**Kick-off: enclosed UV-C and mist disinfection robot**

Cleaning contractors for hospitals and clinics need a mobile robot that treats room air with UV-C and surfaces with a fine mist. Air treatment must run with patients in the room, so a person beside the robot may receive no more than 0.2 µW/cm² of UV-C. We plan 200 robots a year.

**Duty**
- Treat at least 110 m³/h of air, and spread at least 1.8 litres of mist an hour to all sides. The two take turns.
- Carry 14 kg of water-based disinfectant, filled by hose with the body closed.
- Work for 3 hours between charges, at 24 V and an average of 260 W.
- Travel at 1 m/s, stop short of stairs, and notice bed rails and table tops.
- Climb a 1:12 ramp when full, and hold there without power. Cross 8 mm door sills.
- Let staff wheel it away when its battery is flat.

**Limits**
- It turns on the spot in a passage 800 mm wide.
- Height is at most 1.35 m, so that staff see over it. Dry mass is at most 65 kg.
- The touch screen takes a 100 N push near its edge, and the emergency stop takes 150 N.

**Dock**
Customers already have docks. These need two contact bars at the rear, 116 mm wide and 14 mm high, centred 115 and 163 mm above the floor, with an infrared eye between them at 139 mm. A dock gives 7 A at 29.4 V.

**Surroundings and service**
The robot works indoors and is wiped down daily. Its own liquid must never reach the electrics, even after a leak. The contractors' staff replace worn items and lift out the liquid container with hand tools, while the main covers stay on.

**Our shop**
We build service machines from sheet metal and plastics. Injection tools are limited to parts about 250 mm a side, and two fitters assemble each robot by hand.

## Design

**What the brief demands**

Full mass is about 55 + 14 = 69 kg, or 677 N. Four cases govern:
- the 1:12 ramp: 677 × 0.083 = 56 N
- the 8 mm sill
- an emergency stop from 1 m/s
- a push high on a narrow tower

**1. Turn about the middle**

Two driven wheels stand on the centre line, 360 mm apart, with four 75 mm castors around them. With the drive axle 150 mm further back, the screen's corner would sweep a radius of about 497 mm, too much for the passage. About the centre it sweeps 353 mm.

**2. Keep the driven wheels on the floor**

With the front castors on an 8 mm sill, a rigid axle would lift 8 × 172/316 = 4.4 mm and lose its grip. Each wheel therefore slides on two upright rods, 15 mm down and 14 mm up.
- Two springs of 2.6 N/mm, compressed 20 mm, give 104 N a wheel. With the weight of the wheel units, the pair bears 290 N and grips with about 200 N.
- Stiffer springs would grip better but unload the castors, which keep the tower level. I estimate 35 N m of holding moment against 26 N m from braking.
- At full grip, 100 N at the floor puts 15 N m on each carrier. In plain bushes of equal length, with a friction of 0.15, that would take 2 × 15,000/57 × 0.15 = 79 of the 104 N. Ball bushes 57 mm long avoid that.

**3. Size the drive for the sill**

| Case | Needed | Available |
|---|---|---|
| Ramp, rolling and 1 m/s² | 139 N, 5.7 N m a wheel | 8 N m rated |
| 8 mm sill, front castors bearing 211 N | 165 N, 6.8 N m a wheel | 8 N m; grip 200 N |
| Holding on the ramp | 56 N | 2 × 3/0.0825 = 73 N |

Direct-drive hub motors need no reducer. Their spring-applied brakes close when power fails. A release button, backed by a small reserve battery, lifts them for pushing.

**4. Liquid low, lamps high**

The battery hangs between the wheels, the tank stands above the base, and the lamp duct fills the upper body. Exchanging tank and duct would raise 14 kg by about 0.5 m and the whole centre of mass by 0.1 m. That adds 7 N m to the full robot's braking moment.

The base plate is 4 mm steel. The base top, deck, shelf and head plate are aluminium. In steel of equal thickness they would add about 18 kg and break the mass limit. Steel posts carry the base and deck, and 20 × 20 mm aluminium profile carries the upper frame.

**5. Let air out and keep light in**

Air enters by 170 rear holes, passes a pleated filter and a fan, then two 24 W lamps in a bright aluminium duct. A plain louvre offers light a direct way out. I use a black floor and a black baffle that overlap by 24 mm, so the air turns twice.

This path needs about 400 Pa at 130 m³/h. A small axial fan such as the mist fan stops at 135 Pa, so the air fan is centrifugal. Air power is 0.036 × 400 = 14 W, against 33 W at its shaft.

**6. Make mist at a steady level**

Ultrasonic heads give 350 ml/h each. Five give 1.75 litres and miss the target; six give 2.1. They stand in a tray inside the tank, where a pump and an overflow hold the level as the tank empties. A fan drives the fog up a riser to four nozzles.

The HDPE tank is rotationally moulded. A float valve ends filling. A drip tray under the tank drains through a hose past the electrics to the floor.

**7. See legs, rails and stairs**

A scanner on the crown would look over chair legs. Mine hangs in an open slot, with its beam about 223 mm above the floor. Two deck posts limit its clear view to about 280°. Two depth cameras cover rails and table tops, and two floor sensors look 0.7 m ahead of the castors.

**8. Covers within the tool limit**

The white shell is 860 mm tall, far beyond our injection tools. Shell and skirt are vacuum formed in 3 mm ABS, in halves. Only the nozzles, outlet disc, cowl and screen housing are injection moulded.

The screen hangs on a 4 mm steel bracket with two ears, together 39 mm wide. A 100 N push at the middle of the picture's lower edge gives 18.9 N m there: 18,900/104 = 182 MPa, against a yield of 235. At 3 mm it would yield.

**9. Power and cables**

The pack holds 24 × 40 = 960 Wh, and the duty takes 780. A 30 Ah pack would fall short.

Motor leads hang in loops that follow the suspension. One loom climbs through the closed rear of the scanner slot, with collars against drips. The stop button and service door both drop drives, lamps and mist. The lamp door has its own switch.

**Making**

- Plates: laser cut, then drilled and tapped in jigs.
- Brackets, guards and ducting: laser and brake.
- Wheel carriers and charging bars: milled.
- Posts, rods and roller legs: turned; profiles and pipes: sawn.
- Large covers and trays: vacuum formed, then routed or drilled.
- Shell hooks, lugs, camera mount and dock carrier: laser-sintered nylon, which needs no tools.
- Bought: motors, castors, ball rollers, battery, driver, computer, sensors, lamps, fans, pump, heads, valves and ball bushes.

**Assembly**

1. Fit castors, ball rollers, posts and rods to the base plate, then wheel units, springs and guards.
2. Add electrics and base top, then base cover, deck and light ring.
3. Fit the dark side panels, air module and head with its riser.
4. Hang the rear and front shells; fit crown, cowl and disc.
5. Through the front opening, insert scanner, drip tray, tested tank, lamps and filter. Close the service door.
6. Lift in the battery from below and close the skirt.

For service, two screws free the door. The tank leaves after its strap, hoses and one plug: up 34 mm, then forward. The battery is a workshop job from below.

**Check against the brief**

The model that follows still lacks two changes named below: service from below, and a surer stand against a push. They hold up its release.

| Target | Verdict |
|---|---|
| UV-C at most 0.2 µW/cm² | To be tested on the first unit; estimate under 0.03 |
| Air 110 m³/h | To be tested; estimate 130 |
| Mist 1.8 l/h to all sides | Heads rated 2.1; delivery and spread to be tested |
| 14 kg of liquid, filled closed | Met: through the rear shell's coupling; the float valve shuts at 14 litres, 20 mm under the overflow's lip |
| 3 h at 24 V, 260 W | Met by a new pack: 780 of 960 Wh; it must be replaced before it fades below 82% |
| 1 m/s | Met: 116 rpm of 200 |
| Stop before stairs | To be tested; 0.47 m plus about 0.1 m of delay, against 0.7 m |
| Rails and table tops | To be tested |
| 1:12 ramp | Met: 5.7 of 8 N m climbs it, and 73 N holds 56 N |
| 8 mm sill | To be tested; 165 of 200 N |
| Wheeling with a flat battery | Met: the reserve lifts the brakes for 0.8 Ah/0.4 A = 2 h |
| 800 mm passage | Met: 706 mm |
| Height 1.35 m | Met: 1.205 m |
| Dry mass 65 kg | Estimate 55; to be weighed |
| Screen, 100 N | To be tested; the bracket sees 182 MPa from the lower edge's middle, and more from a corner, which has yet to be calculated |
| Stop button, 150 N | Strength to be tested; a steady push first leans the empty robot on its front roller and may just roll it away, but at a sill it can tip it: missed there |
| Existing dock | Bars and eye match; docking and charging to be tested |
| Leaks kept off electrics | To be tested with water |
| Daily wiping | Not shown: some disinfectants crack ABS and polycarbonate, so the contractors must name theirs for a soak test |
| Injection tools, about 250 mm | Met: largest part 230 mm |
| 200 a year, by two fitters | Hours to be taken on the first unit; step 6 needs a lift for the robot |
| Service with main covers on | Met for tank, mist heads, filter and lamps; missed for battery, castors and drive wheels, which are workshop jobs. Castor fixings and the plugs of battery and motors must move within reach from below, the plugs sealed, as the drip tray drains beside them; a safe way to raise the robot has to be worked out |

**Weak spots**

- With the brakes closed, (540 − 290) × 144/953 = 38 N on the stop button already lifts the empty robot's rear castors. On castors alone it could tip before the brakes yield near 73 N. Four ball rollers therefore hang under the base plate's rim, 224 mm from the middle, and catch the lean. They stand 12 mm off the floor, as a sill takes 8 mm and the ramp's foot 80/12 = 7 mm. When the front one touches, at 8.5°, the driven wheels have left the floor and the robot rolls away. With the centre of mass at an estimated 0.36 m, a steady 150 N then turns it with 150 × (0.953 − 0.36) = 89 N m, and it takes 540 × (0.224 − 0.054) = 92 N m to tip it, too close for an estimate. A sudden push may still do so, and so may a steady 92/0.953 = 96 N where a sill stops the roller. Rollers on arms beyond the skirt, or a lower stop button, must be worked out before release.
- Sideways the castors stand just 93 mm from the middle, so it leans on its springs sooner, until a side roller touches at 5°. The tyres don't roll sideways, so a steady 540 × (0.224 − 0.033)/0.953 = 108 N at the stop button's height can tip it that way. The side rollers must therefore move out too, and up to clear a ramp's foot; tilt tests must cover both directions. Along the foot of a ramp a side roller keeps just 12 − 131/12 = 1 mm, so ramps taken aslant must be tried too.
- A 10 mm sill would take nearly all the grip.
- No floor sensor looks backward, and the scanner can't see people there. The computer therefore bars reversing, except into the dock, at a creep and over floor that the front sensors have just seen.
- At 7 A, recharging 780 Wh takes at least 4.6 hours.
- The germ reduction itself still needs a laboratory test.

design.py (build123d, millimetres) builds the pieces and their assembly, and ends with product, the parts list, where each made piece names the folder of its shop programs. Its other words: bodies: what moves as one, the first standing still; joins: how the copies of a body hold; joints: a tree, each at 0 in the pose drawn; stops: copies that meet at the end of a range; rolls: how it runs on the floor; springs: their two ends; cables: drawn only; order: each copy with the way it comes from, and how far; show: about six seconds of the product at work; along: threaded on before the wire is fixed; carries: the load of its use; yearly: how many are made in a year; spec: the ratings, loads, sizes and flows of such a product; drives: what moves each axis; tools: tool points with their payload. Part 1 of 5:

FILE: design.py
"""Enclosed UV-C and mist disinfection robot on a round two-wheel chassis. +x is forward, z is up."""
import functools
import math

from build123d import *


UP, DOWN, FORE, AFT, LEFT, RIGHT = (0, 0, 1), (0, 0, -1), (1, 0, 0), (-1, 0, 0), (0, 1, 0), (0, -1, 0)
STANDING = (Align.CENTER, Align.CENTER, Align.MIN)
HANGING = (Align.CENTER, Align.CENTER, Align.MAX)
SIDES = (1, -1)  # left, right
DIAGONALS = (45, 135, 225, 315)
QUARTERS = (0, 90, 180, 270)


def corners(dx, dy, x=0, y=0):
    return [(x + i * dx, y + j * dy) for i in SIDES for j in SIDES]


def pair(x, dy, y=0):
    return [(x, y + j * dy) for j in SIDES]


def polar(r, angles):
    return [(r * math.cos(math.radians(a)), r * math.sin(math.radians(a))) for a in angles]


# Threads (ISO 261), clearance holes (ISO 273) and pilot holes of tapping screws (ISO 1478)
PITCH = {3: 0.5, 4: 0.7, 5: 0.8, 6: 1, 10: 1.5}
CLEAR = {2.9: 3.2, 3: 3.4, 4: 4.5, 4.2: 4.5, 5: 5.5, 6: 6.6, 10: 10.5}
PILOT = {2.9: 2.3, 4.2: 3.3}
SINK = {3: 6.72, 4: 8.96, 6: 13.44}  # ISO 10642 heads
TAP_DEPTH, DRILL_DEPTH = 16, 20  # blind M6 holes

# Gauges
WALL = 3  # formed ABS covers
MOULD_WALL, MOULD_DRAFT = 2.5, 1
GLUE_GAP = 0.2  # across a cemented seat
BRACKET_T = 2  # steel brackets
DUCT_T = 1.5  # aluminium ducting
DRAFT = 3
GRIP = 0.2  # a socket is this much smaller than its pipe
WASHER_T = 0.8  # ISO 7089 M4
SKIN = 0.06  # room on the free side of a formed wall, which comes out a little full

# Drive wheels and suspension
WHEEL_D, WHEEL_W, TRACK = 165, 45, 360
AXLE_Z = WHEEL_D / 2
HUB_D = 135
SHAFT_D, SHAFT_FLAT, SHAFT_END = 16, 6.5, 122  # flat from the axis; end from the robot's middle
BRAKE_D, BRAKE_T, CORE_T = 72, 16, 24  # the brake lies in the wound core
DROOP, BUMP = 15, 14  # castors on a 20 mm rise take 11 of the droop
ROD_X, ROD_Y, ROD_D = 46, 137, 11.96  # before chrome; runs in a 12 mm ball bush
SPIGOT_D, SPIGOT_L, SPIGOT_PLAY = 8, 2, 0.03  # each end of a rod sits in an H7 hole of its plate
CARRIER_L, CARRIER_W, CARRIER_H, CARRIER_Z = 134, 30, 22, 128
STEM_L, STEM_DROP = 44, 5.5  # the carrier's leg, and how far it reaches under the axle
CLAMP_T, CLAMP_HOLES = 12, corners(15, 8)
BUSH_BORE, BUSH_D, BUSH_L, BUSH_FLANGE, BUSH_PITCH, BUSH_SINK = 12, 21, 57, (42, 27, 6), 32, 4.1  # LMH12L
BUSH_HOLES = [(x + way * BUSH_PITCH / 2, 0) for x in (-ROD_X, ROD_X) for way in SIDES]
BUSH_TAP, BUSH_DRILL = 10, 13
SPRING_WIRE, SPRING_D, SPRING_COILS, SPRING_FREE = 2.2, 27, 6, 66  # 2.6 N/mm, 52 N as fitted and 13 N at full droop
STOP_WASHER_D, STOP_WASHER_T = 22, 3
BUFFER_D, BUFFER_H, BUFFER_STUD = 20, 25, 12
FENDER_X, FENDER_IN, FENDER_OUT, FENDER_Z = 92, 153.5, 207, 182  # the wheel guard
FENDER_FOOT, FENDER_HOLES = 16, corners(80, 145)

# Castors
CASTOR_D, CASTOR_W, CASTOR_H, CASTOR_TRAIL = 75, 25, 100, 22
CASTOR_HEAD, CASTOR_FORK, CASTOR_SHEET = 44, 29, 2.5
CASTOR_FRONT, CASTOR_REAR, CASTOR_Y = 166, -150, 93
CASTORS = pair(CASTOR_FRONT, CASTOR_Y) + pair(CASTOR_REAR, CASTOR_Y)
# Springs, castors and brakes are sized together. The drive wheels bear 290 N and the castors the rest, 255 N when dry.
# That holds the tower level with 35 N m about the trailing front castors, against 26 N m from the brakes; should it pitch, the springs right it.
# The tyres grip with 200 N, which takes the full robot's castors up a square sill of 10 mm.

# Chassis plates and posts
PLATE_R, BASE_T, TOP_T = 243, 4, 6
BASE_Z = CASTOR_H
FLOOR_Z = BASE_Z + BASE_T
BASE_TOP_Z = 196
DECK_R, DECK_Z = 242, 256
DECK_TOP = DECK_Z + TOP_T
POST_D = 16
BASE_POST_L, DECK_POST_L = BASE_TOP_Z - FLOOR_Z, DECK_Z - BASE_TOP_Z - TOP_T
BASE_POSTS, RODS = corners(175, 140), corners(ROD_X, ROD_Y)
DECK_POSTS = pair(-195, 80) + pair(-112, 100) + pair(70, 70)
ROLLERS, ROLLER_GAP = polar(224, QUARTERS), 12  # they catch a lean, and clear an 8 mm sill and the foot of a 1:12 ramp
ROLLER_D, ROLLER_H, ROLLER_BALL, ROLLER_STUD, ROLLER_LEG_D = 24, 22, 15, 12, 14
ROLLER_LEG_L = BASE_Z - ROLLER_GAP - ROLLER_H
LOOM_X, LOOM_SLOT, COMB, COMB_T = -208, (92, 28), (106, 42), 4
COLLAR_T = 5  # a dam round the slot
PORT_PITCH = 18  # of the computer's sockets, with room for USB plugs
LANES = {"body": (LOOM_X + 5, -1.5 * PORT_PITCH, 7), "stop": (LOOM_X - 6, -1.5 * PORT_PITCH, 5),  # x, y and diameter of each cable in the loom
         "door": (LOOM_X + 5, 1.5 * PORT_PITCH, 3), "ring": (LOOM_X - 6, 1.5 * PORT_PITCH, 2.5),
         **{name: (LOOM_X - 6, k * PORT_PITCH, d) for name, k, d in (("screen", -2, 5), ("camera", -1, 4), ("drop", -0.5, 3), ("upper camera", 0, 4), ("lidar", 1, 4), ("process", 2, 4))}}
LEAD_HOLE, MOTOR_LEADS, SWITCH_LEAD = 16, pair(-83, 112), (105, -185)  # a plug passes the hole
SPRING_Z = CARRIER_Z + CARRIER_H
SPRING_L = BASE_TOP_Z - SPRING_Z
DRAIN_AT, DRAIN_OUT, DRAIN_D, DRAIN_BEND = (-143, -88), (-108, -88), 10, 25  # the drip tray's hose comes out between castor and battery

# Battery and electrics in the base
BATTERY, BATTERY_Z = (130, 204, 136), 47
CRADLE_IN, CRADLE_OUT, CRADLE_W = 66, 93, 160
CRADLE_HOLES, GUARD_HOLES = corners(84, 30), corners(84, 60)
PAD_T, PAD_SQUEEZE = 3, 1
DRIVER, DRIVER_X, EAR_T = (97, 130, 31), -152, 3
DRIVER_HOLES = corners(28, 71, DRIVER_X)
SHELF_POST_L = 40
BOARD_SHELF_Z = FLOOR_Z + EAR_T + SHELF_POST_L
COMPUTER, COMPUTER_X = (90, 104, 36), -120
COMPUTER_HOLES = corners(14, 59, COMPUTER_X)
FUSE_BOX, FUSE_AT = (28, 40, 26), (122, 160)
CONTACTOR, CONTACTOR_AT = (32, 40, 46), (-122, 160)
UNIT_EARS = 28
RESERVE, RESERVE_AT, RESERVE_EARS = (56, 66, 20), (134, -140), 39
POWER_BOARD, PROCESS_BOARD, BOARD_T, BOARD_CORNER, BOARD_LIFT = (110, 80), (130, 90), 1.6, 3, 10
POWER_HOLES, PROCESS_HOLES = (corners(length / 2 - 5, width / 2 - 5) for length, width in (POWER_BOARD, PROCESS_BOARD))
POWER_BOARD_AT, PROCESS_BOARD_AT = (155, 0), (0, 165)
POWER_PLUGS = {"battery": (34, 28), "charge": (2, 29), "coil": (-17, 29), "computer": (-34, 29), "brakes": (-48, 20), "door": (-48, 6),
               "switch": (35, -28), "body": (-2, -28), "stop": (-28, -30), "reserve": (-17, -20)}
PROCESS_PLUGS = {"supply": (-45, 33), "regulator": (-26, 33), "lamps": (-2, 22), "air fan": (13, 22), "wet": (41, 22), "bus": (-57, -7), "mist fan": (54, -7),
                 "ring": (-35, -36), "button": (-5, -36), "status": (10, -36), "door": (30, -36)}
LIDAR_X, LIDAR_SIDE, LIDAR_H, LIDAR_HEAD_D, LIDAR_HEAD_H = 170, 70, 26, 60, 21
LIDAR_HOLES = corners(28, 28, LIDAR_X)
HATCH, HATCH_T, HATCH_PLAY, HATCH_HOLES = (96, 104, 11), 3, 0.4, pair(LIDAR_X, 44)  # it lies flush in a rebate of the deck
HATCH_WINDOW = (LIDAR_SIDE + 18, LIDAR_SIDE + 4, 8)  # passes the lidar with its plug
HATCH_SEAT = (HATCH[0] + 2 * HATCH_PLAY, HATCH[1] + 2 * HATCH_PLAY, HATCH[2] + HATCH_PLAY)
LIDAR_Z = DECK_TOP - HATCH_T

# Skirt, with its contacts and sensors
BASE_R, SKIRT_Z, SKIRT_TOP, SKIRT_EDGE = 250, 68, 190.5, 8
SEAM = 0.1  # each half stops this far short of the middle
RUN_ON = 20  # skirt and shell are formed this much longer at each end, and trimmed
SKIRT_SCREW_X, SKIRT_SCREW_Z = 6.5, (84, 161)
TAB_W, TAB_T, TAB_Y, TAB_Z, TAB_REACH = 24, 3, 246.7, 76, 218
TAB_HOLES = [(x, 229) for x in (-6, 6)]
BAR_L, BAR_H, BAR_Z = 116, 14, (115, 163)
BAR_BACK, BAR_SCREW_Y, BAR_TAP, BAR_DRILL = -236, 25, 7.5, 10
EYE_D, EYE_Z, EYE_BODY = 26, 139, 18
LUG_SHEET, LUG_REACH, LUG_BARREL, LUG_WINDOW = 0.8, 8, (4.4, 10), (22, 12)  # a lead's ring lug lies on the bar itself
DOCK_WALL, DOCK_FOOT, DOCK_HOLES = 4, 5, pair(-218, 45)
WINDOW_GAP = 0.5
SONAR_D, SONAR_Z, SONAR_PITCH = 16, 146, 23
SONAR_ANGLES = (-51, 0, 51)
SWITCH_BEZEL, SWITCH_X, SWITCH_Z = (42, 14, 5), 60, 89
SWITCH, SWITCH_PLAY, SWITCH_BARB = (39, 11, 4.5), 0.3, 0.7  # its cut-out

# Base cover, pedestal and light ring
COVER_R, COVER_Z, COVER_TOP, COVER_EDGE = 250.3, 191, 205, 6
COVER_HOLES = pair(30, 35) + pair(-60, 35)
PEDESTAL_R, PEDESTAL_REAR, PEDESTAL_FRONT, PEDESTAL_X, PEDESTAL_EDGE = 249, 111, 127, -84, 5
RING_Z, RING_TOP, RING_WALL, RING_EDGE = 243.5, 273, 2.5, 5
PEDESTAL_H = RING_Z - COVER_TOP - GLUE_GAP
RING_HOLES = polar(170, (45, 110, 250, 315))
RING_WEEPS = polar(232, (60, -60, 135, -135))  # they drain its floor to the open slot
LIP_T, LIP_FOOT, LIP_FALL, LIP_LAP = 0.8, 6, 2, 1  # the drip lip on the ring's rim
LED_COUNT, LED_SIDE = 128, 5

# Dark side panels and white shell
PANEL_R, PANEL_Z, BAND_TOP, TONGUE_TOP, TONGUE_ANGLE, PANEL_ANGLE = 247, 266, 296, 604, 34, 89.9
HOSE_NOTCH, HOSE_NOTCH_Z = (-77, -71), 287  # degrees from a panel's middle; the tap's hose is laid out through it
FOOT_ANGLES, FOOT_R, LUG_W = (30, 90, 150), 228, 24
SHELL_R, SHELL_Z, SHELL_WAIST, SHELL_TOP_R, SHELL_TOP, SHELL_EDGE, SHELL_NECK = 251, 286, 610, 211.5, 1146, 8, 196
SHELL_CORNER_Z = 1144
ARCH_W, ARCH_TOP, ARCH_R, ARCH_FOOT_R = 196, 595, 60, 30
VENT_D, VENT_PITCH, VENT_Z, VENT_COLUMNS, VENT_ROWS = 7, 18, 387, 15, 6
VENT_HOLES = [((i - (VENT_COLUMNS - 1 + odd) / 2) * VENT_PITCH, VENT_Z + (j - (VENT_ROWS - 1 - odd) / 2) * VENT_PITCH)
              for odd in (0, 1) for j in range(VENT_ROWS - odd) for i in range(VENT_COLUMNS + odd)]
STOP_Z, STOP_FLOOR, STOP_DISH_R, DISH_SLOPE = 953, -205, 22, 26
STOP_HEAD, STOP_RISE, STOP_BODY, STOP_STROKE = 34, 23, 16, 4
BUTTON_Z, BUTTON_HEAD, BUTTON_BODY = 1024, 29, 25
RELEASE_ANGLE = 125  # the brakes' release button, level with the stop button on the left
STATUS_Z, STATUS_BAR, STATUS_PITCH = 1051, (22, 4), 8
FILLER_Z, FILLER_HEAD, FILLER_BODY, FILLER_RISE = 831, 26, 20, 7
CAMERA, CAMERA_X, CAMERA_Z, CAMERA_TILT = (25, 90, 25), 221, 670, 35  # it sees the floor from 0.3 m ahead of the skirt
UPPER_CAMERA_X, UPPER_CAMERA_Z, UPPER_CAMERA_TILT = 218, 704, -20  # it sees from 9 degrees down to 49 up: the whole height from 0.35 m ahead of the screen
CAMERA_HOLES, CAMERA_WINDOW, CAMERA_WINDOW_Z = pair(0, 22.5), (168, 48, 12), (644, 712)
DROP_HEAD, DROP_L = (22, 3), 30
DROP_X, DROP_Y, DROP_Z, DROP_TILT, DROP_SPLAY = 216, 64, 668, 45, 20  # each meets the floor 0.7 m ahead of the castors and 0.1 outside a wheel; a full robot stops in 0.58
MOUNT_W, MOUNT_FOOT, MOUNT_WALL, MOUNT_HOLES = 60, 4, 3, pair(194, 26)
MOUNT_SOLE, MOUNT_WEB, MOUNT_CHEEK = (18, 150), (13, 24), (30, 28, 4)
SERVICE_X, SERVICE_TOP, SERVICE_GAP = 170, 1010, 0.6  # the door is all of the shell ahead of this plane
SERVICE_SCREW_Z, SERVICE_ANGLES, SERVICE_REED_ANGLE = 622, (33, -33), 27
CATCH_W, CATCH_T, CATCH_R, CATCH_HOLE_R = 20, 3, 247.6, (214, 226)  # the door's brackets
RIM_SEAL_R, RIM_SEAL_T, RIM_SQUEEZE = (191.5, 198.5), 3, 1
HOOK_DROP, HOOK_ANGLES, LUG_ANGLES, LUG_R, LUG_T = 10, (52, -52, 140, -140), (62, -62, 118, -118), 187, 6
HOOK_FLOAT = 2.5  # over the band's edge, for the shell's scatter and its growth in warmth
SEAM_TAB, SEAM_TAB_R, SEAM_TAB_STEP = (36, 8, 8), 237, 1
SEAM_TABS = [(1, 860), (-1, 720), (-1, 1000)]  # the half that carries each pair, and its height

# Screen pod
POD_L, POD_W, POD_T, POD_CORNER, POD_LEAN, BEZEL_T = 204, 230, 28, 18, 26.5, 6
POD = Plane((292, 0, 1052), x_dir=(math.sin(math.radians(POD_LEAN)), 0, -math.cos(math.radians(POD_LEAN))), z_dir=(math.cos(math.radians(POD_LEAN)), 0, math.sin(math.radians(POD_LEAN))))
POD_SCREWS = corners(79, 70, 6)
DISPLAY, PICTURE = (182, 210, 9), (150, 199)  # 9.7 inch
NECK_Z, NECK_X, NECK_D, NECK_CABLE = 1078, 205, 72, 20
SCREEN_BRACKET_T, SCREEN_PLATE_T = 4, 2
NECK_HOLES, NECK_PILOT = corners(18, 18), 16
TONGUE, TONGUE_H = 1.15, 2  # between bezel and back

# Upper frame
PROFILE, FRAME_T = 20, 4
PROFILE_SLOT = [(3.1, 10), (3.1, 8.2), (5.5, 8.2), (5.5, 6.7), (3.1, 4.3)]  # half a 6 mm T-slot
SHELF_R, SHELF_Z, HEAD_R, HEAD_Z = 232, 642, 196, 1124
SHELF_TOP, HEAD_TOP = SHELF_Z + FRAME_T, HEAD_Z + TOP_T
LOWER_POST_R, UPPER_POST_R = 208, 182
LOWER_ANGLES = (68, -68, 120, -120)  # the tank passes between the front pair
LOWER_POSTS = polar(LOWER_POST_R, LOWER_ANGLES)
LOWER_POST_L, UPPER_POST_L = SHELF_Z - DECK_TOP, HEAD_Z - SHELF_TOP
BUFFER_SEATS = (80, LOWER_POST_L - 80)  # in a lower post: one buffer backs the tank, the other a side panel
BRACKET_HOLES = pair(182, 42)
WET_PORT, WET_PORT_D = (158, 144), 20  # the tank's socket, just inside the service opening
WET_FLANGE, WET_NOSE, WET_BACK, WET_PLUG = (25, 3), (18, 10), 14, (24, 48)
REGULATOR, REGULATOR_AT, REGULATOR_EARS = (74, 74, 32), (-135, -62), 42

# Mist module
DRIP_R, DRIP_H, DRIP_EDGE, DRIP_SLOPE, TRAY_WALL = 179, 16, 6, 5, 2  # it passes between the front posts
DRIP_NOSE_X, DRIP_NOSE_R = 160, 72  # under the tap
TAIL_FLANGE, TAIL_T, TAIL_L, TAIL_BORE = 16, 3, 6, 5
FUNNEL_D, FUNNEL_H, FUNNEL_FLANGE, FUNNEL_TAIL = 20, 12, (26, 2), (7.4, 16)  # the tray's tail hangs in it; its own stretches the hose by 6%
DRIP_LIFT = BAND_TOP + 2 + TAIL_T + TAIL_L - DECK_TOP
TANK_R, TANK_H, TANK_WALL, TANK_EDGE, TANK_STEP, TANK_LAND_R, TANK_MOUTH_R = 175, 252, 4.5, 12, 6, 113, 92
TANK_Z = DECK_TOP + SKIN + TRAY_WALL
TANK_SHOULDER = TANK_Z + TANK_H
TANK_TOP = TANK_SHOULDER + TANK_STEP
TANK_LIFT = BAND_TOP + 2 - DECK_TOP - TRAY_WALL  # over the dark band, on its way out
LID_R, LID_T, LID_GASKET_T, LID_WASHER_T = 112, 6, 3, 1
RIVET_D, RIVET_L, RIVET_HEAD, RIVET_HEAD_T = 7, 17, 10, 1
LID_Z = TANK_TOP + RIVET_HEAD_T + LID_WASHER_T  # the lid is clamped on these, with its gasket squeezed by a third
LID_TOP = LID_Z + LID_T
LID_HOLES = polar(102, range(30, 360, 60))
FLAP_R, FLAP_T = 31, 0.25
STRAP_X, STRAP_W, STRAP_IN, STRAP_OUT, STRAP_HOLE_Y = 106, 24, 158, 179, 171
STRAP_PAD, STRAP_GAP = (STRAP_W, 110, 6), 4
TRAY_R, TRAY_Z, TRAY_H = 88, 389, 75
TRAY_FLOOR = TRAY_Z + TRAY_WALL
ATOMIZER_D, ATOMIZER_H, ATOMIZERS = 46, 40, polar(52, range(0, 360, 60))
HANGER_D, HANGER_L, HANGER_PILOT, HANGERS = 12, LID_Z - TRAY_FLOOR, 17, polar(68, (30, 150, 270))
(FEED_AT, PROBE_AT, BLEED_AT, WET_LEADS_AT), BLEED_D = polar(68, (90, 210, 330)) + [(0, 68)], 1.5
FEED_D, FEED_WALL, FEED_Z, FEED_L = 10, 1.5, 310, 92
WEIR_D, WEIR_WALL, WEIR_Z, WEIR_L = 20, 1.5, 381, 70  # keeps 23 to 31 mm of liquid over the discs
PUMP, PUMP_Z = (40, 44, 32), 280
SPLASH_T, SPLASH_IN, SPLASH_OUT, SPLASH_W, SPLASH_DROP, SPLASH_HOLE_X = 1, 34, 52, 64, 20, 45
STUB_R = 140  # the circle of the tank's ports and the nozzles' stubs
RISER_AT, VALVE_AT, BUNG_AT = polar(STUB_R, (-72, 72, 0))
RISER_D, RISER_WALL, RISER_L, SOCKET_D, SOCKET_L, SOCKET_DEPTH = 32, 2, 490, 40, 22, 18
TANK_STUB_Z, TANK_STUB_L, LINK_WALL, LINK_LAP, CLIP_W = 505, 40, 3, 15, 9
LINK_Z = TANK_STUB_Z + TANK_STUB_L - LINK_LAP
VALVE_D, VALVE_RISE, VALVE_OUTLET, BUNG_D = 20, 20, 18, 36
BUNG_RISE = 14
TAP_D, TAP_Z, TAP_NUT_H = 16, 288, 5  # M16 x 1.5 bulkhead
TAP_SEAL, TAP_SQUEEZE, PICKUP_D, PICKUP_REACH, PICKUP_GAP = (24, 3), 0.35, 13, 22, 3  # the pick-up ends this far over the tank's lowest ring
TAP_BODY, TAP_OUTLET, TAP_HOSE_Y = (22, 32), (27, 32), 72  # outlet: from the wall, and to the side
FILL_AT, FILL_KNEE_X, FILL_KNEE_Z, FILL_Z, FILL_D, FILL_BEND = (LOOM_X, 66), -164, 720, 574, 12, 35
SEAL_WALL = 2  # a grommet's rubber between bore and hole
SEAL_SQUEEZE = 0.2  # what each side of the tank's grommet and bung gives
MANIFOLD_R, MANIFOLD_H, MANIFOLD_WINDOW, MANIFOLD_LID_T = 168, 26, (168, 200, 8), 4
MANIFOLD_Z, MANIFOLD_EARS = HEAD_Z - MANIFOLD_LID_T, polar(176, range(25, 360, 90))
SOCKET_Z = MANIFOLD_Z - GLUE_GAP / 2 - MANIFOLD_H
RISER_Z = SOCKET_Z - SOCKET_L + SOCKET_DEPTH - RISER_L  # its top lies on the socket's shoulder
CLIP_HEIGHTS = (LINK_Z + LINK_LAP / 2, RISER_Z + LINK_LAP / 2)
STUB_D, STUB_WALL, STUB_L = 20, 1.5, 12

# Air module
# 130 m3/h at about 400 Pa, a third each across the filter and the light trap
AIR_FAN = dict(side=130, deep=60, pitch=105, bore=96, wheel=120, motor=44, flange=2, blades=7)
MIST_FAN = dict(side=60, deep=25, pitch=50, bore=57, hub=31, flange=4, blades=7)
FILTER_SIDE, FILTER_H, FILTER_RIM, FILTER_OUT = 200, 45, 10, 116
FILTER_HOLES, FILTER_SEAL_T, FILTER_GAP = corners(70, 111), 5, 3.5
FILTER_DROP, FILTER_STOP = FILTER_H + FILTER_GAP, (FILTER_SIDE / 2 + 2.5, -80)  # a screw at the stop keeps the filter in
DUCT, DUCT_LIP, DUCT_FOOT, DUCT_FOOT_L = 150, 18, 20, 110
DUCT_HOLES = corners(40, 87)
STRIP_H, STRIP_Z, DOOR_GAP = 57.5, (0.5, 420), 0.3  # fixed strips close the duct under and over its door
DOOR_Z, DOOR_TOP, DOOR_SWING = STRIP_Z[0] + STRIP_H + DOOR_GAP, STRIP_Z[1] - DOOR_GAP, 35
DOOR_HOLES, STRIP_HOLES = ([(side * 86, z) for side in SIDES for z in heights] for heights in ((80, 210, 340), (29,)))
# The air passes ahead of the trap's floor, back under the baffle, and forward again over it to the outlet. Both are black, and overlap.
TRAP_Z, TRAP_TOP, TRAP_LAP = 413, UPPER_POST_L - 0.5, 12  # each reaches this far past the duct's middle
BAFFLE_Z, BAFFLE_TAB, TRAP_SCREW_X, TRAP_SCREW_Z = 445, 16, (2, 58), 10
TRAP_FRONT = DUCT / 2 - 0.1
LAMP_Y, LAMP_OFF, LAMP_L, LAMP_TUBE, HOLDER_Z, HOLDER_H, CLIP_Z = 34, 24, 315, 17.5, 66, 22, 350
HOLDER_SCREW_Y = 26
DUCT_PORT_D, FAN_PORT_Z = 12, 59
LAMP_PORTS = [(side * LAMP_Y, HOLDER_Z + HOLDER_H / 2) for side in SIDES]  # in the back wall, behind the holders
REED, REED_Z, REED_OFFSET = (14, 8, 28), 130, 9  # a magnet's pole faces one end of its reed
BALLAST, BALLAST_Y, BALLAST_EARS = (120, 42, 28), -175, 68

# Crown, nozzles and outlet disc
CROWN_R, CROWN_Z, CROWN_TOP, CROWN_SLOPE, CROWN_EDGE = 195.5, 1145, 1175, 21, 8
NOZZLE_W, NOZZLE_IN, NOZZLE_OUT, NOZZLE_TOP, NOZZLE_LEAN, NOZZLE_EDGE = 55, 163, 194, 1196, 2, 10
NOZZLE_BORE, NOZZLE_Z = 14, 1167
GASKET_T, NOZZLE_PAD, NOZZLE_PAD_H = 2, 7.5, 1.4  # the pads under a nozzle's ears leave its sponge gasket squeezed by 30%
NOZZLE_FOOT, NOZZLE_FOOT_H, NOZZLE_EARS, NOZZLE_SEAT = -17, 16, pair(18, 34), HEAD_TOP + NOZZLE_PAD_H
CROWN_SCREWS = polar(162, DIAGONALS)
OUTLET_R, OUTLET_SCREWS = 100, polar(80, (0, 120, 240))
OUTLET_X, OUTLET_WINDOW = 36, (64, 136, 12)  # in the head plate, over the trap's baffle
SLEEVE, SPACER, SLEEVE_L = (206, 3), (10, 2.5), CROWN_TOP - WALL - HEAD_TOP  # tubes' diameter and wall
DISC_R, COWL_Z, DISC_Z, DISC_RIM, DISC_TOP = 96, 1180, 1189, 5, 1205
SLOT_COUNT, SLOT_W, SLOT_IN, SLOT_OUT = 30, 3, 38, 62
CAP_D, CAP_T = 56, 2
DISC_SCREWS, DISC_SEAT = pair(0, 14), 1197.4


# ---------------------------------------------------------------- shared features

def at(x, y, z, way=UP):
    """The place whose own z points that way."""
    return Location(Plane((x, y, z), z_dir=way))


def on(z, points):
    return [(x, y, z) for x, y in points]


def shifted(points, by):
    return [(x + by[0], y + by[1]) for x, y in points]


def drill(places, d, depth=None):
    with Locations(*places):
        Hole(d / 2, depth)


def blind_m6(places):
    drill(places, 6, TAP_DEPTH)
    drill(places, 6 - PITCH[6], DRILL_DEPTH)


def countersink(places, size):
    with Locations(*places):
        CounterSinkHole(CLEAR[size] / 2, SINK[size] / 2, counter_sink_angle=90)


def loom_slot():
    with Locations((LOOM_X, 0)):
        SlotOverall(*LOOM_SLOT, rotation=90, mode=Mode.SUBTRACT)


def bent_section(path, t, plane):
    """A sheet of thickness t along a middle line of right angles, with an inside radius of t."""
    path = [Vector(p) for p in path]
    ways = [(b - a).normalized() for a, b in zip(path, path[1:])]
    normals = [Vector(-w.Y, w.X) for w in ways]
    steps = [normals[0], *(a + b for a, b in zip(normals, normals[1:])), normals[-1]]
    left, right = ([p + n * side * t / 2 for p, n in zip(path, steps)] for side in SIDES)
    with BuildSketch(plane) as section:
        Polygon(*right, *left[::-1], align=None)
        for k, (a, b) in enumerate(zip(ways, ways[1:]), 1):
            inside, outside = (left[k], right[k]) if a.cross(b).Z > 0 else (right[k], left[k])
            fillet(section.vertices().sort_by_distance(inside)[0], t)
            fillet(section.vertices().sort_by_distance(outside)[0], 2 * t)
    return section.sketch


def hat_section(inside, outside, rise, t, plane):
    """Flanges from 0 to t, and the same sheet rise higher (or lower) between the legs."""
    half = [(outside, t / 2), (inside + t / 2, t / 2), (inside + t / 2, rise + t / 2)]
    return bent_section(half + [(-x, z) for x, z in half[::-1]], t, plane)


def cup(r, height, edge, wall=0, past=0, slope=DRAFT):
    """A drafted round body from its rim at z = 0 to its closed end at height; with wall, the room inside it."""
    way, lean = math.copysign(1, height), math.tan(math.radians(slope))
    r, deep = r - wall * math.hypot(1, lean), abs(height) - wall
    with BuildPart() as body:
        with BuildSketch(Plane.XZ) as section:
            Polygon(*[(0, -way * past), (r + past * lean, -way * past), (r - deep * lean, way * deep), (0, way * deep)][::int(way)], align=None)
            fillet(section.vertices().sort_by_distance((r, way * deep))[0], edge - wall)
        revolve(axis=Axis.Z)
    return body.part


def tube(d, wall, length):
    with BuildPart() as part:
        Cylinder(d / 2, length, align=STANDING)
        Hole(d / 2 - wall)
    return part.part


# ---------------------------------------------------------------- chassis

UNIT_HOLES = [hole for (x, y), ears in ((FUSE_AT, UNIT_EARS), (CONTACTOR_AT, UNIT_EARS), (RESERVE_AT, RESERVE_EARS)) for hole in pair(x, ears, y)]
BASE_TAPS = {3: shifted(POWER_HOLES, POWER_BOARD_AT),
             4: CRADLE_HOLES + GUARD_HOLES + FENDER_HOLES + DRIVER_HOLES + DOCK_HOLES + UNIT_HOLES}
BASE_TOP_TAPS = {4: COVER_HOLES + [(x, side * y) for side in SIDES for x, y in TAB_HOLES]}
PANEL_FEET = polar(FOOT_R, [side * a for side in SIDES for a in FOOT_ANGLES])
DECK_TAPS = {3: HATCH_HOLES, 4: RING_HOLES + PANEL_FEET, 5: pair(STRAP_X, STRAP_HOLE_Y)}


def make_base_plate():
    with BuildPart() as plate:
        with BuildSketch():
            Circle(PLATE_R)
            RectangleRounded(2 * (CRADLE_IN + 2 * BRACKET_T) + 1, BATTERY[1] + 2, 2, mode=Mode.SUBTRACT)  # battery well
            with Locations(*pair(0, TRACK / 2)):
                RectangleRounded(WHEEL_D + 10, WHEEL_W + 7, 6, mode=Mode.SUBTRACT)
            with Locations(*pair(0, ROD_Y)):
                RectangleRounded(STEM_L + 6, CARRIER_W + 14, 4, mode=Mode.SUBTRACT)
        extrude(amount=BASE_T)
        drill(CASTORS, CLEAR[10])
        drill([*MOTOR_LEADS, SWITCH_LEAD], LEAD_HOLE)
        drill(BASE_POSTS + ROLLERS, CLEAR[6])
        drill(RODS, SPIGOT_D)
        drill([DRAIN_OUT], DRAIN_D + 1)
        for size, points in BASE_TAPS.items():
            drill(points, size)
    return plate.part


def make_base_top():
    with BuildPart() as plate:
        with BuildSketch():
            Circle(PLATE_R)
            loom_slot()
        extrude(amount=TOP_T)
        drill([DRAIN_AT], POST_D + 2)
        countersink(on(TOP_T, BASE_POSTS), 6)
        with Locations(*on(TOP_T, RODS)):
            CounterSinkHole(SPIGOT_D / 2, SINK[6] / 2, counter_sink_angle=90)
        countersink([at(x, y, 0, DOWN) for x, y in DECK_POSTS], 6)
        drill(BASE_TOP_TAPS[4], 4)
    return plate.part


def hatch_seat():
    with BuildSketch(Plane.XY.offset(TOP_T)) as seat:
        with Locations((LIDAR_X, 0)):
            RectangleRounded(*HATCH_SEAT)
    return seat.sketch


def make_deck():
    with BuildPart() as plate:
        with BuildSketch():
            Circle(DECK_R)
            loom_slot()
            with Locations((LIDAR_X, 0)):
                RectangleRounded(*HATCH_WINDOW, mode=Mode.SUBTRACT)
        extrude(amount=TOP_T)
        extrude(hatch_seat(), -HATCH_T, mode=Mode.SUBTRACT)
        countersink(on(TOP_T, DECK_POSTS), 6)
        drill(LOWER_POSTS, CLEAR[6])
        drill([DRAIN_AT], FUNNEL_D + GLUE_GAP)
        for size, points in DECK_TAPS.items():
            drill(points, size)
    return plate.part


HATCH_SINKS = shifted(LIDAR_HOLES + HATCH_HOLES, (-LIDAR_X, 0))


def make_lidar_hatch():  # two screws free it, and the lidar comes up with it
    with BuildPart() as hatch:
        with BuildSketch():
            RectangleRounded(*HATCH)
        extrude(amount=HATCH_T)
        countersink(on(HATCH_T, HATCH_SINKS), 3)
    return hatch.part


def make_loom_collar():  # cemented on the floors of light ring and pedestal, it keeps liquid out of the loom's slot
    with BuildPart() as collar:
        with BuildSketch():
            SlotOverall(*COMB, rotation=90)
            SlotOverall(*LOOM_SLOT, rotation=90, mode=Mode.SUBTRACT)
        extrude(amount=COLLAR_T)
    return collar.part


def make_loom_comb():  # the cables are laid into its slits; it carries them, clear of the slot's edges
    with BuildPart() as comb:
        with BuildSketch():
            SlotOverall(*COMB, rotation=90)
            for x, y, d in (LANES[name] for name in LANES if name != "lidar"):
                with Locations((x - LOOM_X, y)):
                    Circle(d / 2 - 0.15, mode=Mode.SUBTRACT)
                    Rectangle(COMB[1], 1, align=(Align.MIN if x > LOOM_X else Align.MAX, Align.CENTER), mode=Mode.SUBTRACT)
        extrude(amount=COMB_T)
    return comb.part


def pillar(d, length):
    with BuildPart() as part:
        Cylinder(d / 2, length, align=STANDING)
        chamfer(part.edges().filter_by(GeomType.CIRCLE), 0.5)
        blind_m6([at(0, 0, length), at(0, 0, 0, DOWN)])
    return part.part


def make_base_post():
    return pillar(POST_D, BASE_POST_L)


def make_deck_post():
    return pillar(POST_D, DECK_POST_L)


def make_roller_leg():  # hangs under the base plate
    return pillar(ROLLER_LEG_D, ROLLER_LEG_L)


def make_guide_rod():  # origin on its lower shoulder
    ends = [at(0, 0, BASE_POST_L), at(0, 0, 0, DOWN)]
    with BuildPart() as rod:
        Cylinder(ROD_D / 2, BASE_POST_L, align=STANDING)
        chamfer(rod.edges().filter_by(GeomType.CIRCLE), 0.3)
        with Locations(*ends):
            Cylinder((SPIGOT_D - SPIGOT_PLAY) / 2, SPIGOT_L, align=STANDING)
        chamfer(rod.edges().filter_by(GeomType.CIRCLE).sort_by(Axis.Z)[0], 0.3)
        chamfer(rod.edges().filter_by(GeomType.CIRCLE).sort_by(Axis.Z)[-1], 0.3)
        blind_m6([end * Pos(0, 0, SPIGOT_L) for end in ends])
    return rod.part


def make_wheel_carrier():  # origin on the axle
    under = CARRIER_Z - AXLE_Z
    with BuildPart() as carrier:
        with Locations((0, 0, under)):
            Box(CARRIER_L, CARRIER_W, CARRIER_H, align=STANDING)
        with Locations((0, 0, -STEM_DROP)):
            Box(STEM_L, CARRIER_W, under + STEM_DROP, align=STANDING)
        with BuildSketch(Plane.XZ):  # bed of the motor's shaft
            SlotCenterPoint((0, -STEM_DROP), (0, 0), SHAFT_D)
        extrude(amount=CARRIER_W, both=True, mode=Mode.SUBTRACT)
        with Locations(*[at(x, 0, under, DOWN) for x in (-ROD_X, ROD_X)]):  # H7 seats of the bushes, with their lead-ins
            CounterSinkHole(BUSH_D / 2, BUSH_D / 2 + 0.5, CARRIER_H, 90)
        flanges = [at(x, y, under, DOWN) for x, y in BUSH_HOLES]
        drill(flanges, 4, BUSH_TAP)
        drill(flanges, 4 - PITCH[4], BUSH_DRILL)
        blind_m6([at(x, y, -STEM_DROP, DOWN) for x, y in CLAMP_HOLES])
    return carrier.part


def make_shaft_clamp():
    with BuildPart() as clamp:
        with BuildSketch():
            RectangleRounded(STEM_L + 3, CARRIER_W + 2, 3)
        extrude(amount=CLAMP_T)
        drill(CLAMP_HOLES, CLEAR[6])
    return clamp.part


def make_wheel_spring():
    return tube(SPRING_D, SPRING_WIRE, SPRING_L)


def make_stop_washer():  # it grips the rod
    return tube(STOP_WASHER_D, (STOP_WASHER_D - BUSH_BORE + 2 * GRIP) / 2, STOP_WASHER_T)


def make_wheel_guard():  # keeps the tyre's spray out of the bay; the left one as it stands
    t, wall, relief = DUCT_T, FENDER_IN + DUCT_T / 2, 2 * DUCT_T
    x, low, (foot_x, foot_y) = FENDER_X - t / 2, FLOOR_Z + 2 * t, FENDER_HOLES[0]
    with BuildPart() as guard:
        with Locations((0, wall, low)):
            Box(2 * (FENDER_X - 2 * t), t, FENDER_Z - t - low, align=STANDING)
        extrude(bent_section([(wall, low), (wall, FENDER_Z + t / 2), (FENDER_OUT, FENDER_Z + t / 2)], t, Plane.YZ), FENDER_X - 2 * t - relief, both=True)
        extrude(bent_section([(x, FENDER_OUT), (x, wall), (-x, wall), (-x, FENDER_OUT)], t, Plane.XY.offset(low + relief)), FENDER_Z - t - low - 2 * relief)
        for way in SIDES:
            extrude(bent_section([(wall, low + relief), (wall, FLOOR_Z + t / 2), (foot_y - 6, FLOOR_Z + t / 2)], t, Plane.YZ.offset(way * foot_x)), FENDER_FOOT / 2, both=True)
        drill([(way * foot_x, foot_y, low) for way in SIDES], CLEAR[4])
    return guard.part


def battery_hat(rise):
    with BuildPart() as hat:
        extrude(hat_section(CRADLE_IN, CRADLE_OUT, rise, BRACKET_T, Plane.XZ), CRADLE_W / 2, both=True)
        drill(CRADLE_HOLES + GUARD_HOLES, CLEAR[4])  # each hat clears the tips of the other's screws
    return hat.part


def make_battery_cradle():  # screwed on from below, so that the pack comes out downward
    return battery_hat(BATTERY_Z - BASE_Z)


def make_battery_guard():
    return battery_hat(BATTERY_Z + BATTERY[2] + PAD_T - PAD_SQUEEZE - FLOOR_Z)


def make_battery_pad():
    with BuildPart() as pad:
        with BuildSketch():
            RectangleRounded(BATTERY[0] - 20, CRADLE_W - 20, 5)
        extrude(amount=PAD_T)
    return pad.part


def make_computer_shelf():  # origin under the computer
    overhang = COMPUTER_X - DRIVER_HOLES[-1][0] + 8
    with BuildPart() as shelf:
        with BuildSketch():
            with Locations((-overhang, 0)):
                RectangleRounded(overhang + COMPUTER[0] / 2, DRIVER[1] + 26, 6, align=(Align.MIN, Align.CENTER))
            RectangleRounded(COMPUTER[0] - 36, COMPUTER[1] - 24, 10, mode=Mode.SUBTRACT)  # lets the driver's warm air up
        extrude(amount=BRACKET_T)
        drill(shifted(DRIVER_HOLES + COMPUTER_HOLES, (-COMPUTER_X, 0)), CLEAR[4])
    return shelf.part


def make_skirt_tab():
    y, z = TAB_Y - TAB_T / 2, BASE_TOP_Z - TAB_T / 2
    with BuildPart() as tab:
        extrude(bent_section([(y, TAB_Z), (y, z), (TAB_REACH, z)], TAB_T, Plane.YZ), TAB_W / 2, both=True)
        drill(on(BASE_TOP_Z, TAB_HOLES), CLEAR[4], TAB_T)
        drill([at(side * SKIRT_SCREW_X, TAB_Y, z, LEFT) for side in SIDES for z in SKIRT_SCREW_Z], 3, TAB_T)
    return tab.part


def make_charging_bar():  # origin in the middle of its back
    with BuildPart() as bar:
        with BuildSketch():
            Rectangle(2 * BASE_R, BAR_L, align=(Align.MAX, Align.CENTER))
            with Locations((-BAR_BACK, 0)):
                Circle(BASE_R, mode=Mode.INTERSECT)
        extrude(amount=BAR_H / 2, both=True)
        holes = [at(0, y, 0, FORE) for y in (-BAR_SCREW_Y, 0, BAR_SCREW_Y)]  # the middle one takes the lead
        drill(holes, 4, BAR_TAP)
        drill(holes, 4 - PITCH[4], BAR_DRILL)
    return bar.part


def make_dock_carrier():  # insulates the bars
    width, height, reach = BAR_L + 6, BAR_Z[1] + BAR_H - FLOOR_Z, DOCK_HOLES[0][0] + 8 - BAR_BACK
    with BuildPart() as carrier:
        Box(DOCK_WALL, width, height, align=(Align.MIN, Align.CENTER, Align.MIN))
        Box(reach + 6, width, DOCK_FOOT, align=(Align.MIN, Align.CENTER, Align.MIN))
        with BuildSketch(*[Plane.XZ.offset(side * (width - DOCK_WALL) / 2) for side in SIDES]):
            Polygon((0, 0), (reach, 0), (reach, DOCK_FOOT), (DOCK_WALL, height), (0, height), align=None)
        extrude(amount=DOCK_WALL / 2, both=True)
        drill(shifted(DOCK_HOLES, (-BAR_BACK, 0)), CLEAR[4])
        drill([(ROLLERS[2][0] - BAR_BACK, 0)], 12)  # round the head of the rear roller's screw
        drill([at(0, side * BAR_SCREW_Y, z - FLOOR_Z, AFT) for side in SIDES for z in BAR_Z], CLEAR[4], DOCK_WALL)
        drill([at(0, 0, EYE_Z - FLOOR_Z, AFT)], EYE_BODY + 0.4, DOCK_WALL)
        with BuildSketch(Plane.YZ):
            with Locations(*[(LUG_REACH / 2 - 1, z - FLOOR_Z) for z in BAR_Z]):
                SlotOverall(*LUG_WINDOW)
        extrude(amount=DOCK_WALL, mode=Mode.SUBTRACT)
    return carrier.part


def circuit_board(size, holes):
    with BuildPart() as board:
        with BuildSketch():
            RectangleRounded(*size, BOARD_CORNER)
        extrude(amount=BOARD_T)
        drill(holes, 3.2)
    return board.part


def make_power_board():
    return circuit_board(POWER_BOARD, POWER_HOLES)


def make_process_board():
    return circuit_board(PROCESS_BOARD, PROCESS_HOLES)


# ---------------------------------------------------------------- covers of the base

SWITCH_ANGLE = -math.degrees(math.acos(SWITCH_X / BASE_R))


def outward(r, angle, z):
    """On a circle round the robot: own z points out, own y up."""
    return Rot(0, 0, angle) * Location(Plane((r, 0, z), x_dir=LEFT, z_dir=FORE))


def skirt_body(wall=0):
    """The skirt as a solid, tucked in at 45 degrees below; with wall, the room inside it."""
    r, knee = BASE_R - wall, SKIRT_Z + 3 + wall * math.tan(math.radians(22.5))
    low, high = SKIRT_Z - RUN_ON, SKIRT_TOP + RUN_ON
    with BuildPart() as body:
        with BuildSketch(Plane.XZ) as section:
            Polygon((0, low), (r - knee + low, low), (r, knee), (r, high), (0, high), align=None)
            fillet(section.vertices().sort_by_distance((r, knee))[0], SKIRT_EDGE - wall)
        revolve(axis=Axis.Z)
    return body.part


def half(outer, inner, way, low, high):
    """The front (way = 1) or rear half of a hollow cover, from low to high."""
    with BuildPart() as part:
        add(outer)
        add(inner, mode=Mode.SUBTRACT)
        with Locations((way * (SEAM + BASE_R), 0, low)):
            Box(2 * BASE_R, 4 * BASE_R, high - low, align=STANDING, mode=Mode.INTERSECT)
    return part.part


def skirt_screws(way):
    return [at(way * SKIRT_SCREW_X, side * BASE_R, z, (0, side, 0)) for side in SIDES for z in SKIRT_SCREW_Z]


SONAR_HOLES = [outward(BASE_R, a, SONAR_Z + side * SONAR_PITCH / 2) for a in SONAR_ANGLES for side in SIDES]


def make_front_skirt():
    with BuildPart() as skirt:
        add(half(skirt_body(), skirt_body(WALL), 1, SKIRT_Z, SKIRT_TOP))
        drill(skirt_screws(1), CLEAR[3], 2 * WALL)
        drill(SONAR_HOLES, SONAR_D, 2 * WALL)
        with BuildSketch(outward(BASE_R, SWITCH_ANGLE, SWITCH_Z)):
            RectangleRounded(*SWITCH)
        extrude(amount=-3 * WALL, mode=Mode.SUBTRACT)
    return skirt.part


def dock_windows(corner=1.6):
    with BuildSketch(Plane.YZ) as windows:
        with Locations(*[(0, z) for z in BAR_Z]):
            RectangleRounded(BAR_L + 3 * WINDOW_GAP, BAR_H + 2 * WINDOW_GAP, corner)
    return windows.sketch


def make_rear_skirt():
    with BuildPart() as skirt:
        add(half(skirt_body(), skirt_body(WALL), -1, SKIRT_Z, SKIRT_TOP))
        drill(skirt_screws(-1), CLEAR[3], 2 * WALL)
        extrude(dock_windows(), -2 * BASE_R, mode=Mode.SUBTRACT)
        drill([at(-BASE_R, 0, EYE_Z, AFT)], EYE_D + 2 * WINDOW_GAP, 2 * WALL)
    return skirt.part


def base_cover_body(wall=0, past=0):
    return cup(COVER_R, COVER_TOP - COVER_Z, COVER_EDGE, wall, past)


def post_ways(posts):
    """Clearance for the deck posts, the drain hose and the loom, through all that lies between base top and deck."""
    with BuildSketch() as ways:
        with Locations(*posts, DRAIN_AT):
            Circle(POST_D / 2 + 1)
        with Locations((LOOM_X, 0)):
            SlotOverall(*LOOM_SLOT, rotation=90)
    return ways.sketch


def make_base_cover():
    with BuildPart() as cover:
        add(base_cover_body())
        add(base_cover_body(WALL, 1), mode=Mode.SUBTRACT)
        extrude(post_ways(DECK_POSTS), DECK_POST_L, both=True, mode=Mode.SUBTRACT)
        drill(COVER_HOLES, CLEAR[4])
    return cover.part


def pedestal_body(wall=0, past=0):
    """The closed rear of the scanner slot."""
    height, lean = PEDESTAL_H - wall, math.tan(math.radians(DRAFT))
    rear = -math.sqrt(PEDESTAL_R ** 2 - PEDESTAL_REAR ** 2)
    with BuildPart() as body:
        for z in (-past, height):
            inset = wall + z * lean
            with BuildSketch(Plane.XY.offset(z)) as plan:
                with BuildLine():
                    Polyline((rear, -PEDESTAL_REAR), (PEDESTAL_X, -PEDESTAL_FRONT), (PEDESTAL_X, PEDESTAL_FRONT), (rear, PEDESTAL_REAR))
                    ThreePointArc((rear, PEDESTAL_REAR), (-PEDESTAL_R, 0), (rear, -PEDESTAL_REAR))
                make_face()
                if inset:
                    offset(amount=-inset, kind=Kind.INTERSECTION)
                fillet(plan.vertices(), 11 - inset)
        loft(ruled=True)
        fillet(body.edges().group_by(Axis.Z)[-1], PEDESTAL_EDGE - wall)
    return body.part


PEDESTAL_POSTS = [p for p in DECK_POSTS if p[0] < PEDESTAL_X]


def make_pedestal():
    with BuildPart() as pedestal:
        add(pedestal_body())
        add(pedestal_body(WALL, 1), mode=Mode.SUBTRACT)
        extrude(post_ways(PEDESTAL_POSTS), DECK_POST_L, both=True, mode=Mode.SUBTRACT)
    return pedestal.part


def light_ring_body(wall=0, past=0):
    return cup(BASE_R + 0.5, RING_Z - RING_TOP, RING_EDGE, wall, past)


LIDAR_WINDOW = (LIDAR_SIDE + 4, LIDAR_SIDE + 4, 8)


def make_light_ring():  # a translucent tray under the deck; origin at its rim
    with BuildPart() as ring:
        add(light_ring_body())
        add(light_ring_body(RING_WALL, 1), mode=Mode.SUBTRACT)
        extrude(post_ways(DECK_POSTS), DECK_POST_L, both=True, mode=Mode.SUBTRACT)
        with BuildSketch():
            with Locations((LIDAR_X, 0)):
                RectangleRounded(*LIDAR_WINDOW)
        extrude(amount=-DECK_POST_L, mode=Mode.SUBTRACT)
        drill(RING_HOLES + RING_WEEPS, CLEAR[4])
    return ring.part


def make_drip_lip():  # stuck round the dark band, it leads run-off over the light ring's rim; origin at that rim
    rim = BASE_R + 0.6
    with BuildPart() as lip:
        with BuildSketch(Plane.XZ):
            Polygon((PANEL_R, 0), (rim, 0), (rim, -LIP_LAP), (rim + LIP_T, -LIP_LAP), (rim + LIP_T, LIP_T), (PANEL_R + LIP_T, LIP_T + LIP_FALL),
                    (PANEL_R + LIP_T, LIP_FOOT - LIP_T), (PANEL_R, LIP_FOOT), align=None)
        revolve(axis=Axis.Z)
    return lip.part

# ---------------------------------------------------------------- body covers

def sector(r_in, r_out, low, high, half_angle):
    """Part of a tube round z, evenly to both sides of +x."""
    with BuildPart() as part:
        with BuildSketch(Plane.XZ.rotated((0, 0, -half_angle))):
            with Locations((r_in, low)):
                Rectangle(r_out - r_in, high - low, align=Align.MIN)
        revolve(axis=Axis.Z, revolution_arc=2 * half_angle)
    return part.part


def make_side_panel():  # half of the dark band; the tongue that fills an arch runs on to the buffers of two posts
    with BuildPart() as panel:
        add(sector(PANEL_R - WALL, PANEL_R, 0, BAND_TOP - PANEL_Z, PANEL_ANGLE))
        add(sector(PANEL_R - WALL, PANEL_R, 0, TONGUE_TOP - PANEL_Z, TONGUE_ANGLE))
        notch = sector(PANEL_R - 2 * WALL, PANEL_R + WALL, HOSE_NOTCH_Z - PANEL_Z, TONGUE_TOP, (HOSE_NOTCH[1] - HOSE_NOTCH[0]) / 2)
        add(notch, rotation=(0, 0, sum(HOSE_NOTCH) / 2), mode=Mode.SUBTRACT)
    return panel.part


def make_panel_foot():  # origin on its screw
    face, height = PANEL_R - WALL - FOOT_R, BAND_TOP - DECK_TOP - 6
    with BuildPart() as foot:
        with BuildSketch(Plane.XZ) as section:
            Polygon((-7, 0), (face, 0), (face, height), (face - 4, height), (face - 4, 4), (-7, 4), align=None)
            fillet(section.vertices().sort_by_distance((face - 4, 4))[0], 3)
        extrude(amount=LUG_W / 2, both=True)
        with Locations((-FOOT_R, 0)):
            Cylinder(PANEL_R - WALL, 4 * height, mode=Mode.INTERSECT)
        Hole(CLEAR[4] / 2)
    return foot.part


SHELL_SWEEP = ((SHELL_CORNER_Z - SHELL_WAIST) ** 2 + (SHELL_R - SHELL_TOP_R) ** 2) / (2 * (SHELL_R - SHELL_TOP_R))  # radius of the flank


def on_shell(z, angle=180):
    """A place on the outside of the shell, with its own z along the normal."""
    lean = math.asin((z - SHELL_WAIST) / SHELL_SWEEP)
    return outward(SHELL_R - SHELL_SWEEP * (1 - math.cos(lean)), angle, z) * Rot(-math.degrees(lean), 0, 0)


@functools.cache
def shell_skin(wall=0):
    """The body as a solid: upright to the waist, then one arc to the shoulder; with wall, the room inside it."""
    r, shoulder = SHELL_R - wall, SHELL_CORNER_Z - wall
    collar = SHELL_NECK + (WALL - wall) * math.sqrt(2) + SHELL_TOP  # radius plus height, on the 45 degree collar round the crown
    top_r = r - (SHELL_SWEEP - wall) + math.sqrt((SHELL_SWEEP - wall) ** 2 - (shoulder - SHELL_WAIST) ** 2)
    low, high = SHELL_Z - RUN_ON, SHELL_TOP + RUN_ON
    with BuildPart() as body:
        with BuildSketch(Plane.XZ) as section:
            with BuildLine():
                Polyline((top_r, shoulder), (collar - shoulder, shoulder), (collar - high, high), (0, high), (0, low), (r, low), (r, SHELL_WAIST))
                TangentArc((r, SHELL_WAIST), (top_r, shoulder), tangent=(0, 1))
            make_face()
            fillet(section.vertices().sort_by_distance((top_r, shoulder))[0], SHELL_EDGE - wall)
            fillet(section.vertices().sort_by_distance((collar - shoulder, shoulder))[0], 2 + wall)
        revolve(axis=Axis.Z)
    return body.part


@functools.cache
def shell_body(way, wall=0):
    """The skin with its dish: for the screen's neck in front (way = 1), for the stop button behind."""
    floor, z, r = (NECK_X, NECK_Z, NECK_D / 2 + 4) if way > 0 else (-STOP_FLOOR, STOP_Z, STOP_DISH_R)
    slope = math.radians(DISH_SLOPE)
    floor, r, deep = floor - wall, r + wall * math.tan(math.pi / 4 - slope / 2), 50
    with BuildPart() as body:
        add(shell_skin(wall), rotation=(0, 0, 90 + 90 * way))
        with BuildSketch(Plane((0, 0, z), x_dir=(way, 0, 0), z_dir=(0, -way, 0))) as section:
            Polygon((floor, 0), (floor + deep, 0), (floor + deep, r + deep * math.tan(slope)), (floor, r), align=None)
            fillet(section.vertices().sort_by_distance((floor, r))[0], 5 + wall)
        revolve(axis=Axis((0, 0, z), FORE), mode=Mode.SUBTRACT)
        rim = [e for e in body.edges().filter_by(GeomType.BSPLINE) if abs(e.center().Z - z) < 2 * r and way * e.center().X > floor]
        fillet(rim, 8 - wall)
    return body.part


def arch():
    """The opening in each side, as seen from that side."""
    with BuildSketch(Plane.XZ) as opening:
        with Locations((0, SHELL_Z)):
            Rectangle(ARCH_W, ARCH_TOP - SHELL_Z, align=(Align.CENTER, Align.MIN))
            Rectangle(ARCH_W + 3 * ARCH_FOOT_R, 10, align=(Align.CENTER, Align.MAX))
        fillet(opening.vertices().group_by(Axis.Y)[-1], ARCH_R)
        fillet(opening.vertices().filter_by(lambda v: abs(abs(v.X) - ARCH_W / 2) + abs(v.Y - SHELL_Z) < 0.1), ARCH_FOOT_R)
    return opening.sketch


def shell_half(way):  # two formed halves meet in a hairline over each arch
    with BuildPart() as shell:
        add(half(shell_body(way), shell_body(way, WALL), way, SHELL_Z, SHELL_TOP))
        extrude(arch(), 2 * SHELL_R, both=True, mode=Mode.SUBTRACT)
    return shell.part


STATUS_BARS = [(0, STATUS_Z + side * STATUS_PITCH / 2) for side in SIDES]
BUTTON_PLACES = [on_shell(BUTTON_Z), on_shell(STOP_Z, RELEASE_ANGLE)]  # power, brake release
SHELL_FITTINGS = [(at(STOP_FLOOR, 0, STOP_Z, AFT), STOP_BODY + 0.2), *[(place, BUTTON_BODY) for place in BUTTON_PLACES], (on_shell(FILLER_Z), FILLER_BODY + 0.2)]


def make_front_shell():
    with BuildPart() as shell:
        add(shell_half(1))
        with Locations((SERVICE_X, 0, SERVICE_TOP)):  # the service opening
            Box(SHELL_R, 2 * SHELL_R, SERVICE_TOP, align=(Align.MIN, Align.CENTER, Align.MAX), mode=Mode.SUBTRACT)
        with BuildSketch(Plane.YZ):
            with Locations((0, NECK_Z)):
                Circle(NECK_CABLE / 2)
                with Locations(*NECK_HOLES):
                    Circle(CLEAR[4.2] / 2)
        extrude(amount=2 * SHELL_R, mode=Mode.SUBTRACT)
    return shell.part


SERVICE_SCREWS = [on_shell(SERVICE_SCREW_Z, a) for a in SERVICE_ANGLES]


def camera_windows():
    with BuildSketch(Plane.YZ) as windows:
        with Locations(*[(0, z) for z in CAMERA_WINDOW_Z]):
            RectangleRounded(*CAMERA_WINDOW)
    return windows.sketch


def make_service_door():  # tank, filter and lamps come out by it; its long edges lie on those of the opening
    with BuildPart() as door:
        add(shell_skin(), rotation=(0, 0, 180))
        add(shell_skin(WALL), rotation=(0, 0, 180), mode=Mode.SUBTRACT)
        with Locations((SERVICE_X + SEAM, 0, SHELL_Z)):
            Box(SHELL_R, 2 * SHELL_R, SERVICE_TOP - SERVICE_GAP - SHELL_Z, align=(Align.MIN, Align.CENTER, Align.MIN), mode=Mode.INTERSECT)
        extrude(camera_windows(), 2 * SHELL_R, mode=Mode.SUBTRACT)
        drill(SERVICE_SCREWS, CLEAR[5], 2 * WALL)
    return door.part


def make_door_bracket():  # under the shelf; origin on the robot's axis
    r, z = CATCH_R - CATCH_T / 2, SHELF_Z - CATCH_T / 2
    with BuildPart() as bracket:
        extrude(bent_section([(CATCH_HOLE_R[0] - 7, z), (r, z), (r, SERVICE_SCREW_Z - 8)], CATCH_T, Plane.XZ), CATCH_W / 2, both=True)
        drill([(x, 0, SHELF_Z) for x in CATCH_HOLE_R], CLEAR[4])
        drill([at(CATCH_R, 0, SERVICE_SCREW_Z, FORE)], 5, CATCH_T)
    return bracket.part


def make_rim_seal():  # sponge under a shell half's collar; it closes on crown and nozzles, so that their drips run off outside
    with BuildPart() as seal:
        with BuildSketch():
            Circle(RIM_SEAL_R[1])
            Circle(RIM_SEAL_R[0], mode=Mode.SUBTRACT)
            for turn in QUARTERS[:2]:
                Rectangle(2 * (NOZZLE_OUT - 1.5 * RIM_SQUEEZE), NOZZLE_W - RIM_SQUEEZE, rotation=turn, mode=Mode.SUBTRACT)
            split(bisect_by=Plane.YZ)
        extrude(amount=RIM_SEAL_T)
    return seal.part


def make_rear_shell():
    with BuildPart() as shell:
        add(shell_half(-1))
        with BuildSketch(Plane.YZ):
            with Locations(*VENT_HOLES):
                Circle(VENT_D / 2)
            with Locations(*STATUS_BARS):
                SlotOverall(*STATUS_BAR)
        extrude(amount=-2 * SHELL_R, mode=Mode.SUBTRACT)
        for place, d in SHELL_FITTINGS:
            with Locations(place):
                Cylinder(d / 2, 4 * WALL, mode=Mode.SUBTRACT)
    return shell.part


PANE_R, PANE_T, PANE_H, PANE_ANGLE = 247.4, 2, 58, 21.5
PANE_PLACES = [on_shell(z, 0) * Pos(0, 0, -WALL - 1.5 * GLUE_GAP) * outward(PANE_R, 0, 0).inverse() for z in CAMERA_WINDOW_Z]


def make_camera_pane():
    return sector(PANE_R - PANE_T, PANE_R, -PANE_H / 2, PANE_H / 2, PANE_ANGLE)


CAMERA_AT = Pos(CAMERA_X, 0, CAMERA_Z) * Rot(0, CAMERA_TILT, 0) * Pos(0, 0, -CAMERA[2] / 2)
UPPER_CAMERA_AT = Pos(UPPER_CAMERA_X, 0, UPPER_CAMERA_Z) * Rot(0, UPPER_CAMERA_TILT, 0) * Rot(180, 0, 0) * Pos(0, 0, -CAMERA[2] / 2)  # it hangs from the mount's roof
CAMERA_SCREWS = [place * at(x, y, -MOUNT_WALL, DOWN) for place in (CAMERA_AT, UPPER_CAMERA_AT) for x, y in CAMERA_HOLES]
